**Background**

Laboratories that purify DNA, proteins or cells with magnetic beads work in both 5 mL and 15 mL tubes. They need one magnetic rack for the bench that gathers the beads at the side of each tube, so that the clear liquid can be drawn off with a pipette. Afterwards the beads must come free to be mixed again.

**Goals**

- Hold eight 5 mL and eight 15 mL tubes at once.
- Collect at least 95% of 2.8 micron beads from water within ten minutes, from fills of 1 to 4 mL in the small tubes and 1 to 15 mL in the large ones.
- Leave at least 40 mm of each tube's height open to view.
- Leave every tube at least 10 mm proud for the fingers.

**Constraints**

- Small tubes: round-bottomed, 12 to 12.4 mm across, 75 mm long.
- Large tubes: conical, 16.9 mm across, 120 mm long with the cap, cone 22 mm long, caps up to 23.5 mm across. The same places also take 17 x 95 mm round-bottomed tubes.
- Footprint at most 260 x 90 mm; height with capped tubes at most 145 mm, to pass under a shelf.
- Mass at most 2.2 kg.
- It must not tip when a single capped 15 mL tube is knocked sideways at its top with 3 N.
- Stray field under 0.5 mT at 150 mm in front of and behind the rack.
- Use at up to 50 °C. Buffer spills; daily wiping with 70% ethanol or isopropanol. No autoclaving.
- 500 racks a year, at a making cost of at most €250.
- The maker is a small laboratory equipment firm with sheet metal work, printing, turning, milling and bench assembly. Its suppliers offer moulding, casting, extrusion, surface treatment, magnets, rubber goods and standard hardware.

---

**Sixteen tubes on a short bench**

The large caps set the pitch. At up to 23.5 mm across they need 24 mm, which leaves 0.5 mm between neighbours. One long row is out: eight large places take 192 mm and eight small tubes at least another 99 mm, against 260 mm allowed. So I use two rows of eight, small tubes in front and large ones behind.

With two rows I can give each its own magnets, or stand one line of magnets in a wall between them and use both poles. The shared wall needs half the magnets and half the pockets, and the cost aim decides for it. A magnet bar that slides out could free the beads without lifting the tubes, but it needs running clearance just where distance costs most field, and it makes a crevice for spills. The magnets stay fixed, and lifting a tube out frees its beads. Nothing clips the tubes either; their weight holds them.

The rows stand 25 mm apart. Each tube sits in an upright groove in the wall, with the same diameter as its guide hole: 12.8 mm in front, 17.4 mm behind. That gives 0.4 to 0.8 mm of play on the small tubes and 0.4 to 0.5 mm on the large ones. Between the two grooves 9.9 mm of wall is left at its thinnest. An 8.3 mm pocket in the middle leaves a skin of 0.8 mm on each side. A thinner skin would bring the tube slightly closer, but a long cutter that wanders a few tenths could then break through.

**Two tube lengths, two floors**

A common floor doesn't work. If it suits the large tubes, the small ones sink below the plate's top face. If it suits the small ones, a 120 mm capped tube tops out near 150 mm, over the limit of 145.

So the front floor is 35.5 mm above the underside and the rear floor 17 mm. In front, a dimple of 6 mm radius takes the round bottom 4 mm below the floor. The tip is then 33 mm above the bench and the rim at 108 mm, or 10.5 mm above the plate. Behind, the seat must take both a cone and a round bottom, so it is a 90 degree funnel, 17.2 mm across, with a 4.5 mm drain through the base. The conical tip enters the drain slightly and sits 11.3 mm above the bench.

Each side of the wall is an open window 205 mm long: 50.5 mm high in front and 69 mm behind. The user sees the liquid and the beads through it.

**Magnets that reach down the tube**

The magnets should start near the conical tip. If they ended 82 mm above the bench, clear of the plate, I estimate that they would gather 95% of the beads from 13 mL in ten minutes but only 80% from 15 mL, because the top of that liquid stands above them. The last 2 mL stand some 11 mm higher in a bore of about 15 mm. So the magnets go on for another 12 mm, up into the top plate, and run 78.5 mm in all. The plate's top face lies 97.5 mm above the bench to cover them, which still leaves every tube over 10 mm proud.

One magnet from above would need a pocket 72 mm deep in the body, nine times the diameter of an 8 mm cutter. I split it. A 52 x 12 x 8 mm magnet goes in from above and a 25 x 12 x 8 mm one from below, with a 1.5 mm web between their pockets. The pockets are then 45.5 and 39 mm deep, under six cutter diameters.

All are magnetised through the 8 mm thickness, so one pole faces each row. Poles alternate along the row and from upper to lower. My estimate is that this brings the stray field under 0.5 mT about 95 mm from the middle plane, against some 285 mm with like poles. It also makes each pair pull itself onto the web, with an estimated 22 N, so bonding needs no clamp. The beads gather most densely at the web, about 8 mm above the small tube's tip and 30 mm above the conical one, so the pipette can reach the bottom without touching them. Fills under about 2.7 mL in a conical tube stand lower than the web, 1 mL only some 20 mm above the tip; their beads gather further down, and drawing them off is to be tested.

A magnet only 8 mm thick between its poles works against a strong reverse field of its own, and resists it less when warm. I choose N50M over the slightly stronger plain N52, which by my estimate could lose some magnetism in the warm.

The pockets are 18 mm long with round ends that hold a magnet's corners within about 0.4 mm. Epoxy fills 0.15 mm at each face and stops 0.5 mm inside the mouth. It is 13.5 mm thick under the lower magnet.

The upper magnets stand 6.5 mm out of the body, in blind pockets in the plate's underside. These are 7.5 mm deep and, at 19 x 8.6 mm, a little roomier, for magnets that lean. That leaves skins of 0.65 mm, which a short cutter can hold. Epoxy fills these pockets too, 1 mm thick over the magnet, and wells into the joint around them, so that a spill running down a tube can't get in there. Above it the plate is closed, 2.5 mm thick.

**Heavy enough to stand, light enough to lift**

The knock settles the material. Body and plate hold about 550 cm³ of solid. In stainless steel that is over 4 kg, which is too heavy. In a plastic of 1.05 g/cm³ the rack weighs about 1.07 kg, and tips at 10.5 N × 28.5 / 131 = 2.3 N. In aluminium 6061-T6 it weighs 1.98 kg, and tips at 19.4 N × 28.5 / 131 = 4.2 N. The lever is 28.5 mm because the pads stand 31 mm from the middle and the high front floor draws the centre of mass about 2.5 mm forward.

Those pads need toes. Within the 50 mm body their centres could stand only about 19 mm out, and the rack would tip at some 2.4 N. Four toes, each 15 mm long and 14.5 mm high, make it 80 mm wide. They are milled in one with the body. This turns about 1.6 kg of extra plate into chips, but saves four joints that would catch liquid.

**Two pieces, cut from above and below**

If body and top were one piece, the windows and grooves would have to be cut from the sides, and the upper pockets would open where spills land. With a separate top plate, the body needs two set-ups on a three-axis mill: underside first, then everything else from above. At 500 a year that suits the cost aim better than a die, and die-cast alloys anodise poorly. The window corners have radii of 5 mm in front and 8.5 mm behind, for cutters that reach the floors. The pockets are milled before the grooves, and a light last pass leaves the skins. The body is anodised clear.

The plate is 10 mm thick, milled from flat bar and anodised blue. Each tube hole has a 0.8 mm lead-in. Between the pillars the plate narrows to 43.5 mm, which leaves only 1.55 mm of rim beside the large holes, and 0.25 mm between the chamfers on top.

Two M4 x 40 screws come up through the pillars into blind threads, so the top has no screw heads to clean round. Their heads sit 52 mm up an 8 mm counterbore, and 6 mm of thread engages. Two 3 mm dowels keep the holes over the seats. One enters a round hole and the other a slot, which takes up errors of distance. Both stand 15 mm behind the middle, so the plate can't go on back to front. Magnets, screws, dowels, epoxy and rubber pads are bought to standard sizes or cut to order.

**Putting it together**

Press the dowels into the body. Wet the upper pockets with epoxy and put in the long magnets, poles in turn. Lay the body on its side and let each short magnet in with its poles opposite to those above; a wrong one is pushed back. Check the poles, turn the body upside down on blocks, fill the lower pockets and let them set, then stand the body up, fill the upper ones and let them set too. Lay the plate face down, put a good 0.5 mL of epoxy into each of its pockets, and lower the body onto it upside down, so that the magnets dip in and press the surplus into the joint. Run the screws in with threadlocker, wipe out what has seeped into the grooves, let the epoxy set, and stick the pads into their recesses.

**Check against the brief**

- Eight and eight tubes at once: met, though 23.5 mm caps can touch when their tubes lean within their play.
- Bead collection: not shown; for the fullest large tubes my estimate only just reaches the 95% asked. The last 2 mL raise the liquid by 2000 mm³ / 177 mm² = 11.3 mm, and the magnets reach 12 mm higher than those that would gather 95% from 13 mL. The top of 15 mL thus stands no further above them, and I estimate 95% there too after ten minutes. I have no figure for smaller fills. The share gathered in ten minutes must be worked out from the field for the smallest and largest fills of both tubes, and tested, before release.
- View: met, 50.5 mm in front and 69 mm behind, where 40 mm is asked.
- Tubes proud: met, 10.5 mm at the lowest (at least 10 mm).
- Footprint: met, 234 x 80 mm (at most 260 x 90 mm).
- Height with capped tubes: met, 131 mm (at most 145 mm).
- Mass: met, 1.98 kg (at most 2.2 kg).
- Knock: met by calculation, 4.2 N (at least 3 N).
- Stray field: to be tested.
- 50 °C: to be tested.
- Spills and alcohol: to be tested. The rear seats drain, but the front dimples hold a spill until they are wiped. Bleach attacks anodising and must be rinsed off at once.
- Cost: not costed. The shared magnets, the two set-ups for the body and the standard hardware serve it, but milling time, anodising and bought parts must be added up against the €250 before release.

Two more trade-offs remain. Nothing holds the tubes if the rack is overturned, and caps must be turned in the hand, since a round hole takes no torque.

design.py (build123d, millimetres) builds the pieces and their assembly, and ends with product, the parts list, where each made piece names the folder of its shop programs. Its other words: bodies: what moves as one, the first standing still; joins: how the copies of a body hold; joints: a tree, each at 0 in the pose drawn; loose: taken away before the rest moves; stops: copies that meet at the end of a range; order: each copy with the way it comes from, and how far; show: about six seconds of the product at work; prop: only held or worked on; in_place: wound, tied or threaded where it sits; yearly: how many are made in a year; spec: the ratings, loads, sizes and flows of such a product.

FILE: design.py
"""Magnetic rack for eight 5 mL and eight 15 mL tubes."""
from math import isclose, radians, tan

from build123d import *


# Outline of body and top plate
LENGTH, WIDTH, CORNER_R = 234, 50, 6
EDGE = 0.5  # broken edges

# Tube places: 5 mL in front, 15 mL behind
PLACES, PITCH = 8, 24
SMALL_Y, SMALL_D = -13.5, 12.8  # 12x75 hole
LARGE_Y, LARGE_D = 11.5, 17.4  # tube 15 hole
PLACE_X = [(i - (PLACES - 1) / 2) * PITCH for i in range(PLACES)]

# Top plate
PLATE_T, LEAD_IN = 10, 0.8
WAIST, WAIST_LENGTH, STEP_RUN, STEP_R = 43.5, 190, 5, 6

# Body
BODY_H, PILLAR_BEVEL = 86, 1.5  # the rear bevels mirror the front ones
WINDOW = 205
FRONT_WALL_Y, FRONT_SILL = -11.5, 35.5
FRONT_CORNER_R = 5  # radius of a cutter that reaches the sill
REAR_WALL_Y, REAR_SILL, REAR_CORNER_R = 7.5, 17, 8.5  # the sill lies just above the toes, so that the long tubes stand low
REAR_SILL_EDGE = 194  # length of the rear sill's chamfer
DIMPLE_R, DIMPLE_DEPTH = 6, 4  # takes the round bottom of a 12x75 tube
TIP_D, TIP_DEPTH, TIP_ANGLE = 6, 1.2, 118  # cone in the middle of each dimple
TIP_CONE = TIP_D / 2 / tan(radians(TIP_ANGLE / 2))
SEAT_D, DRAIN_D = 17.2, 4.5  # rear seats: 90 degree funnels for conical and 17x95 round bottoms, drained through the base
TOE_X, TOE_H, TOE_OUT = 94.5, 14.5, 15  # the rear pair mirrors the front pair
TOE_TIP, TOE_ROOT, TOE_TIP_R, TOE_ROOT_R, TOE_BLEND = 14, 25, 2, 3.5, 2
TOE_SHOULDER = 4.5  # the toe's chamfer ends this far from the wall

# Magnets: two between each pair of grooves, under skins of 0.8, one put in from above and one from below.
# Poles alternate along the row and from upper to lower, so each pair pulls itself onto the web between its
# pockets with 22 N. The field on a groove is 0.43 T, and 0.74 T at the web. Grade N50M keeps it at 50 C.
MAGNET_W, MAGNET_T, UPPER_H, LOWER_H = 12, 8, 52, 25  # ground within 0.05, magnetised through the thickness
BOND, SEAL, FREEBOARD = 0.15, 1, 0.5  # epoxy beside and above a magnet, and how far it stays inside the mouth
POCKET_W, WEB = 18, 1.5  # the pocket's round ends hold the magnet's corners within 0.4 of its place
POCKET_T = MAGNET_T + 2 * BOND
PROUD = 6.5  # the upper magnets stand this far out of the body, in blind pockets in the plate
PLATE_POCKET_W, PLATE_POCKET_T = POCKET_W + 1, POCKET_T + 0.3  # roomier, for magnets that lean
PLATE_POCKET_DEPTH = PROUD + SEAL
UPPER_DEPTH = UPPER_H - PROUD
LOWER_DEPTH = BODY_H - UPPER_DEPTH - WEB
POCKET_Y = (SMALL_Y + SMALL_D / 2 + LARGE_Y - LARGE_D / 2) / 2

# Fastenings
PILLAR_X = (LENGTH + WINDOW) / 4
SCREW_D, SCREW_PITCH, SCREW_L, HEAD_D, HEAD_H, KEY = 4, 0.7, 40, 7, 4, 3  # ISO 4762 M4x40, set with threadlocker
CLEAR_D, COUNTERBORE_D, ENGAGED = 4.5, 8, 6
TAP_DRILL, TAP_DEPTH, TAP_DRILL_DEPTH = 3.3, 8, 9.1  # flat floor; a bottoming tap leaves 6.6 of full thread
DOWEL_D, DOWEL_L, DOWEL_IN, DOWEL_Y = 3, 12, 8, 15  # both lie behind the middle, which keys the plate
DOWEL_PRESS, DOWEL_DRILL, DOWEL_DRILL_DEPTH = 2.98, 2.8, 8.5  # the pins are pressed home to the end of the reamed part
DOWEL_SLIP, DOWEL_ROOM = 3.05, 1.5  # the plate's holes and their depth past the pin
DOWEL_SLOT = 4  # the plate's right-hand hole is a slot, which takes up errors of distance
PAD_D, PAD_SOLE, PAD_T = 10, 8.4, 3
PAD_Y, RECESS_D, RECESS_DEPTH = 31, 10.5, 1.5  # one pad under each toe
HEAD_Z = BODY_H + ENGAGED - SCREW_L
SCREWS = [(side * PILLAR_X, 0) for side in (-1, 1)]
DOWELS = [(side * PILLAR_X, DOWEL_Y) for side in (-1, 1)]
PADS = [(x, y) for x in (-TOE_X, TOE_X) for y in (-PAD_Y, PAD_Y)]

# The user's tubes, one of each size; no part of the rack
SMALL_TUBE_D, SMALL_TUBE_L = 12, 75  # 12x75
LARGE_TUBE_D, LARGE_TUBE_L, CONE_L, CONE_TIP_D = 16.9, 118, 22, 4  # tube 15 with its cap off
TUBE_WALL = 1  # the tubes are drawn without their slight taper and the large one's neck thread

ON_FLOOR = (Align.CENTER, Align.CENTER, Align.MIN)
HANGING = (Align.CENTER, Align.CENTER, Align.MAX)


def row(y, z=0):
    """The eight places of one row."""
    return [(x, y, z) for x in PLACE_X]


def base_outline():
    """The body from above, with its four toes."""
    with BuildSketch() as outline:
        RectangleRounded(LENGTH, WIDTH, CORNER_R)
        with Locations((-TOE_X, WIDTH / 2), (TOE_X, WIDTH / 2)):
            Polygon((TOE_ROOT / 2, 0), (TOE_TIP / 2, TOE_OUT), (-TOE_TIP / 2, TOE_OUT), (-TOE_ROOT / 2, 0), align=None)
        mirror(about=Plane.XZ)
        for radius, y in ((TOE_TIP_R, WIDTH / 2 + TOE_OUT), (TOE_ROOT_R, WIDTH / 2)):
            fillet([v for v in outline.vertices() if isclose(abs(v.Y), y) and abs(v.X) < LENGTH / 2 - CORNER_R - EDGE], radius)
    return outline.sketch


def plate_outline():
    """The top plate from above, stepped in between the pillars."""
    step = WAIST_LENGTH / 2
    with BuildSketch() as outline:
        RectangleRounded(LENGTH, WIDTH, CORNER_R)
        for side in (-1, 1):
            inner, outer = side * WAIST / 2, side * WIDTH / 2
            Polygon((-step, inner), (step, inner), (step + STEP_RUN, outer), (-step - STEP_RUN, outer), align=None, mode=Mode.SUBTRACT)
        fillet([v for v in outline.vertices() if abs(v.X) < WINDOW / 2], STEP_R)
    return outline.sketch


def window(side, wall_y, sill, sill_edge, corner_r, tube_y, tube_d):
    """The room on one side of the wall, with a groove for each tube."""
    face_y = side * WIDTH / 2
    with BuildPart() as room:
        with BuildSketch(Plane.XY.offset(sill)):
            with Locations((0, wall_y + face_y)):
                RectangleRounded(WINDOW, WIDTH, corner_r)
            with Locations((-WINDOW / 2, face_y), (WINDOW / 2, face_y)):
                RegularPolygon(EDGE, 4)  # breaks the pillars' edges
        extrude(amount=BODY_H - sill)
        with BuildSketch(Plane.YZ), Locations((face_y, sill)):
            RegularPolygon(EDGE, 4)  # breaks the sill's edge
        extrude(amount=sill_edge / 2, both=True)
        with Locations(row(tube_y, sill)):
            Cylinder(tube_d / 2, BODY_H, align=ON_FLOOR)
    return room.part


def make_body():
    outline = base_outline()
    with BuildPart() as body:
        # Block, blended into the toes and bevelled under the plate
        with BuildSketch(Plane.YZ) as end:
            Rectangle(WIDTH, BODY_H, align=(Align.CENTER, Align.MIN))
            Rectangle(WIDTH + 2 * TOE_SHOULDER, TOE_H, align=(Align.CENTER, Align.MIN))
            fillet(end.vertices().group_by(Axis.Y)[1].sort_by(Axis.X)[1:3], TOE_BLEND)
            chamfer(end.vertices().group_by(Axis.Y)[-1], PILLAR_BEVEL)
        extrude(amount=LENGTH, both=True)
        extrude(outline, amount=BODY_H, dir=(0, 0, 1), mode=Mode.INTERSECT)

        # Toes
        with BuildPart() as toes:
            extrude(outline, amount=TOE_H, dir=(0, 0, 1))
            chamfer(toes.edges().group_by(Axis.Z)[-1], EDGE)
        chamfer(body.edges().group_by(Axis.Z)[0], EDGE)

        # Windows, front and rear
        add(window(-1, FRONT_WALL_Y, FRONT_SILL, WINDOW, FRONT_CORNER_R, SMALL_Y, SMALL_D), mode=Mode.SUBTRACT)
        add(window(1, REAR_WALL_Y, REAR_SILL, REAR_SILL_EDGE, REAR_CORNER_R, LARGE_Y, LARGE_D), mode=Mode.SUBTRACT)

        # Dimples in front, drained seats behind
        with Locations(row(SMALL_Y, FRONT_SILL - DIMPLE_DEPTH + DIMPLE_R)):
            Sphere(DIMPLE_R, mode=Mode.SUBTRACT)
        with Locations(row(SMALL_Y, FRONT_SILL - DIMPLE_DEPTH - TIP_DEPTH + TIP_CONE)):
            Cylinder(TIP_D / 2, DIMPLE_DEPTH, align=ON_FLOOR, mode=Mode.SUBTRACT)
            Cone(0, TIP_D / 2, TIP_CONE, align=HANGING, mode=Mode.SUBTRACT)
        with Locations(row(LARGE_Y, REAR_SILL)):
            CounterSinkHole(DRAIN_D / 2, SEAT_D / 2, REAR_SILL, counter_sink_angle=90)

        # Magnet pockets, from above and below
        for z, depth in ((BODY_H, -UPPER_DEPTH), (0, LOWER_DEPTH)):
            with BuildSketch(Plane.XY.offset(z)), Locations(row(POCKET_Y)):
                SlotOverall(POCKET_W, POCKET_T)
            extrude(amount=depth, mode=Mode.SUBTRACT)

        # Dowel holes, from above
        with Locations(Plane.XY.offset(BODY_H)), Locations(DOWELS):
            Hole(DOWEL_PRESS / 2, DOWEL_IN)
            Hole(DOWEL_DRILL / 2, DOWEL_DRILL_DEPTH)

        # Screw holes and pad recesses, from below
        with Locations(Rot(0, 180, 0)), Locations(SCREWS):
            CounterBoreHole(CLEAR_D / 2, COUNTERBORE_D / 2, HEAD_Z)
        with Locations(PADS):
            Hole(RECESS_D / 2, RECESS_DEPTH)
    return body.part


def make_top_plate():
    with BuildPart() as plate:
        extrude(plate_outline(), amount=PLATE_T, dir=(0, 0, 1))
        chamfer(plate.edges().group_by(Axis.Z)[-1], EDGE)
        for y, d in ((SMALL_Y, SMALL_D), (LARGE_Y, LARGE_D)):
            with Locations(row(y, PLATE_T)):
                CounterSinkHole(d / 2, d / 2 + LEAD_IN, counter_sink_angle=90)

        # Blind holes, from below
        with Locations(SCREWS):
            Hole(SCREW_D / 2, TAP_DEPTH)
            Hole(TAP_DRILL / 2, TAP_DRILL_DEPTH)
        with BuildSketch():
            with Locations(DOWELS[0]):
                Circle(DOWEL_SLIP / 2)
            with Locations(DOWELS[1]):
                SlotOverall(DOWEL_SLOT, DOWEL_SLIP)
        extrude(amount=DOWEL_L - DOWEL_IN + DOWEL_ROOM, mode=Mode.SUBTRACT)

        # Pockets for the tops of the upper magnets, from below
        with BuildSketch(), Locations(row(POCKET_Y)):
            SlotOverall(PLATE_POCKET_W, PLATE_POCKET_T)
        extrude(amount=PLATE_POCKET_DEPTH, mode=Mode.SUBTRACT)
    return plate.part


def make_magnet(height=UPPER_H):
    """Its north pole faces -y."""
    with BuildPart() as magnet:
        Box(MAGNET_W, MAGNET_T, height, align=ON_FLOOR)
        fillet(magnet.edges().filter_by(Axis.Z), EDGE)
    return magnet.part


def make_lower_magnet():
    return make_magnet(LOWER_H)


def make_potting(depth=UPPER_DEPTH, magnet_h=UPPER_H):
    with BuildPart() as potting:
        with BuildSketch():
            SlotOverall(POCKET_W, POCKET_T)
        extrude(amount=depth - FREEBOARD)
        add(make_magnet(magnet_h), mode=Mode.SUBTRACT)
    return potting.part


def make_lower_potting():
    return make_potting(LOWER_DEPTH, LOWER_H)


def make_plate_potting():
    """It fills a pocket in the plate and the last of the body's pocket, across the joint."""
    with BuildPart() as potting:
        with BuildSketch():
            SlotOverall(POCKET_W, POCKET_T)
        extrude(amount=FREEBOARD)
        with BuildSketch(Plane.XY.offset(FREEBOARD)):
            SlotOverall(PLATE_POCKET_W, PLATE_POCKET_T)
        extrude(amount=PLATE_POCKET_DEPTH)
        add(make_magnet(FREEBOARD + PROUD), mode=Mode.SUBTRACT)
    return potting.part


def make_screw():
    with BuildPart() as screw:
        Cylinder(HEAD_D / 2, HEAD_H, align=ON_FLOOR)
        Cylinder(SCREW_D / 2, SCREW_L, align=HANGING)
        with BuildSketch(Plane.XY.offset(HEAD_H)):
            RegularPolygon(KEY / 2, 6, major_radius=False)
        extrude(amount=-HEAD_H / 2, mode=Mode.SUBTRACT)
    return screw.part


def make_dowel():
    with BuildPart() as dowel:
        Cylinder(DOWEL_D / 2, DOWEL_L, align=ON_FLOOR)
        chamfer(dowel.edges().filter_by(GeomType.CIRCLE), DOWEL_D / 10)
    return dowel.part


def make_pad():
    with BuildPart() as pad:
        Cone(PAD_SOLE / 2, PAD_D / 2, PAD_T, align=HANGING)
    return pad.part


def make_small_tube():
    r = SMALL_TUBE_D / 2
    with BuildPart() as tube:
        for radius, mode in ((r, Mode.ADD), (r - TUBE_WALL, Mode.SUBTRACT)):
            with Locations((0, 0, r)):
                Sphere(radius, mode=mode)
                Cylinder(radius, SMALL_TUBE_L - r, align=ON_FLOOR, mode=mode)
    return tube.part


def make_large_tube():
    r = LARGE_TUBE_D / 2
    with BuildPart() as tube:
        with BuildSketch(Plane.XZ):
            Polygon((0, 0), (CONE_TIP_D / 2, 0), (r, CONE_L), (r, LARGE_TUBE_L), (0, LARGE_TUBE_L), align=None)
        revolve()
        offset(amount=-TUBE_WALL, openings=tube.faces().sort_by(Axis.Z)[-1])
    return tube.part


# Heights above the bench
BODY_Z = PAD_T - RECESS_DEPTH
PLATE_Z = BODY_Z + BODY_H
TOP_Z = PLATE_Z + PLATE_T
SMALL_TIP_Z = BODY_Z + FRONT_SILL - DIMPLE_DEPTH
LARGE_TIP_Z = BODY_Z + REAR_SILL - (SEAT_D - DRAIN_D) / 2 - CONE_L * (DRAIN_D - CONE_TIP_D) / (LARGE_TUBE_D - CONE_TIP_D)

if __name__ == "__main__":
    magnet, potting, screw, dowel, pad = make_magnet(), make_potting(), make_screw(), make_dowel(), make_pad()
    lower_magnet, lower_potting, plate_potting = make_lower_magnet(), make_lower_potting(), make_plate_potting()
    upper = [Location(at, (0, 0, 180 * (i % 2))) for i, at in enumerate(row(POCKET_Y, PLATE_Z - UPPER_DEPTH))]
    lower = [place * Location((0, 0, -WEB), (180, 0, 0)) for place in upper]
    assembly = Compound(children=[
        Location((0, 0, BODY_Z)) * make_body(),  # Body-1
        Location((0, 0, PLATE_Z)) * make_top_plate(),  # Top plate-1
        *[place * magnet for place in upper],  # Magnet
        *[place * lower_magnet for place in lower],  # Lower magnet
        *[place * potting for place in upper],  # Potting
        *[place * lower_potting for place in lower],  # Lower potting
        *[place * Location((0, 0, UPPER_DEPTH - FREEBOARD)) * plate_potting for place in upper],  # Plate potting
        *[Location((x, y, BODY_Z + HEAD_Z), (180, 0, 0)) * screw for x, y in SCREWS],  # Screw
        *[Location((x, y, PLATE_Z - DOWEL_IN)) * dowel for x, y in DOWELS],  # Dowel
        *[Location((x, y, PAD_T)) * pad for x, y in PADS],  # Pad
        Location((PLACE_X[0], SMALL_Y, SMALL_TIP_Z)) * make_small_tube(),  # Tube 5 mL-1
        Location((PLACE_X[0], LARGE_Y, LARGE_TIP_Z)) * make_large_tube(),  # Tube 15 mL-1
    ])


def copies(name, count):
    return [f"{name}-{i + 1}" for i in range(count)]


def tube_acts(size, y, top, travel, weight):
    """Putting a filled tube in and taking it out: the hand bears its weight, and the seat stops it."""
    tube = f"Tube {size}-1"
    act = {"joint": size, "grip": tube, "at": [PLACE_X[0], y, top - 4], "hold": "Body-1", "by": [[tube, "Top plate-1"]], "source": "worked"}
    return [{"act": f"tube into hole, {size}", **act, "from": travel, "to": 0, "curve": [[travel, -weight], [0, -weight]]},
            {"act": f"tube from hole, {size}", **act, "from": 0, "to": travel, "curve": [[0, weight], [travel, weight]]}]


SMALL_LIFT, LARGE_LIFT = TOP_Z - SMALL_TIP_Z + 4, TOP_Z - LARGE_TIP_Z + 4
UP, DOWN = [0, 0, 1], [0, 0, -1]
product = {
    "name": "Magnetic rack for 5 mL and 15 mL tubes",
    "yearly": 500,
    "pieces": {
        "Body": {"folder": "body", "material": "aluminium 6061-T6", "finish": "satin anodised aluminium"},
        "Top plate": {"folder": "top_plate", "material": "aluminium 6061-T6", "finish": "#2a5f9e anodised aluminium"},
        "Magnet": {"bought": f"block magnet NdFeB N50M {UPPER_H} x {MAGNET_W} x {MAGNET_T}, nickel plated", "material": "NdFeB", "finish": "nickel", "grams": 37},
        "Lower magnet": {"bought": f"block magnet NdFeB N50M {LOWER_H} x {MAGNET_W} x {MAGNET_T}, nickel plated", "material": "NdFeB", "finish": "nickel", "grams": 18},
        "Potting": {"bought": "two-part epoxy potting resin", "material": "epoxy", "finish": "grey plastic", "grams": 2},
        "Lower potting": {"bought": "two-part epoxy potting resin", "material": "epoxy", "finish": "grey plastic", "grams": 3},
        "Plate potting": {"bought": "two-part epoxy potting resin", "material": "epoxy", "finish": "grey plastic", "grams": 0.6},
        "Screw": {"bought": f"ISO4762 M{SCREW_D}x{SCREW_L}", "material": "stainless steel 304"},
        "Dowel": {"bought": f"ISO2338 {DOWEL_D}x{DOWEL_L}", "material": "stainless steel 304"},
        "Pad": {"bought": f"FOOT {PAD_D}x{PAD_T}", "material": "rubber"},
        # The tubes' grams include their liquid, which isn't drawn
        "Tube 5 mL": {"bought": "round-bottom tube 12x75, holding 3 mL", "material": "PS medical", "finish": "clear", "grams": 6, "prop": True},
        "Tube 15 mL": {"bought": "conical tube 15 mL, holding 10 mL", "material": "PP medical", "finish": "clear", "grams": 15, "prop": True},
    },
    "bodies": {"rack": ["Body-1"], "small tube": ["Tube 5 mL-1"], "large tube": ["Tube 15 mL-1"]},
    "joins": [*[[copy, "Body-1", "glue"] for name in ("Magnet", "Lower magnet", "Potting", "Lower potting") for copy in copies(name, PLACES)],
              *[[copy, "Top plate-1", "glue"] for copy in copies("Plate potting", PLACES)],
              *[[copy, "Body-1", "glue"] for copy in copies("Pad", len(PADS))],
              *[[copy, "Body-1", "press"] for copy in copies("Dowel", len(DOWELS))]],
    "joints": [
        {"name": "5 mL", "type": "slide", "on": "rack", "moves": "small tube", "at": [PLACE_X[0], SMALL_Y, TOP_Z], "axis": UP, "range": [0, SMALL_LIFT], "loose": True},
        {"name": "15 mL", "type": "slide", "on": "rack", "moves": "large tube", "at": [PLACE_X[0], LARGE_Y, TOP_Z], "axis": UP, "range": [0, LARGE_LIFT], "loose": True},
    ],
    "stops": [{"joint": "5 mL", "at": 0, "between": ["Tube 5 mL-1", "Body-1"]}, {"joint": "15 mL", "at": 0, "between": ["Tube 15 mL-1", "Body-1"]}],
    "order": [
        {"put": ["Body-1"]},
        {"put": copies("Dowel", len(DOWELS)), "from": UP, "travel": DOWEL_L},
        {"put": copies("Magnet", PLACES), "from": UP, "travel": UPPER_DEPTH + 5},
        {"put": copies("Lower magnet", PLACES), "from": DOWN, "travel": LOWER_DEPTH + 5},
        {"put": copies("Lower potting", PLACES), "in_place": "poured"},
        {"put": copies("Potting", PLACES), "in_place": "poured"},
        {"put": ["Top plate-1"], "from": UP, "travel": 20},
        {"put": copies("Plate potting", PLACES), "in_place": "poured"},  # still liquid when the plate and body meet
        {"put": copies("Screw", len(SCREWS)), "from": DOWN, "travel": TOP_Z},
        {"put": copies("Pad", len(PADS)), "from": DOWN, "travel": 10},
        {"put": ["Tube 5 mL-1", "Tube 15 mL-1"], "from": UP, "travel": LARGE_LIFT},
    ],
    "show": [{"move": {"5 mL": SMALL_LIFT}, "seconds": 1.5}, {"move": {"5 mL": 0}, "seconds": 1.5},
             {"move": {"15 mL": LARGE_LIFT}, "seconds": 1.5}, {"move": {"15 mL": 0}, "seconds": 1.5}],
    "spec": {
        "size": [LENGTH, WIDTH + 2 * TOE_OUT, None], "grams": 1980,  # the height depends on the tubes
        "mates": [["Top plate-1", "12x75 hole"], ["Top plate-1", "tube 15 hole"]],
        "wetted": ["Tube 5 mL-1", "Tube 15 mL-1"], "meets": ["water", "ethanol"], "range_c": [4, 50],
        "acts": [{"act": "lift", "mate": "bench", "from": 0, "to": 50, "grip": "Body-1", "at": [PILLAR_X, 0, PLATE_Z - 15], "by": ["weight"],
                  "curve": [[0, 0], [0.5, 19.5], [50, 19.5]], "source": "worked"},
                 *tube_acts("5 mL", SMALL_Y, SMALL_TIP_Z + SMALL_TUBE_L, SMALL_LIFT, 0.06),
                 *tube_acts("15 mL", LARGE_Y, LARGE_TIP_Z + LARGE_TUBE_L, LARGE_LIFT, 0.15)],
    },
}
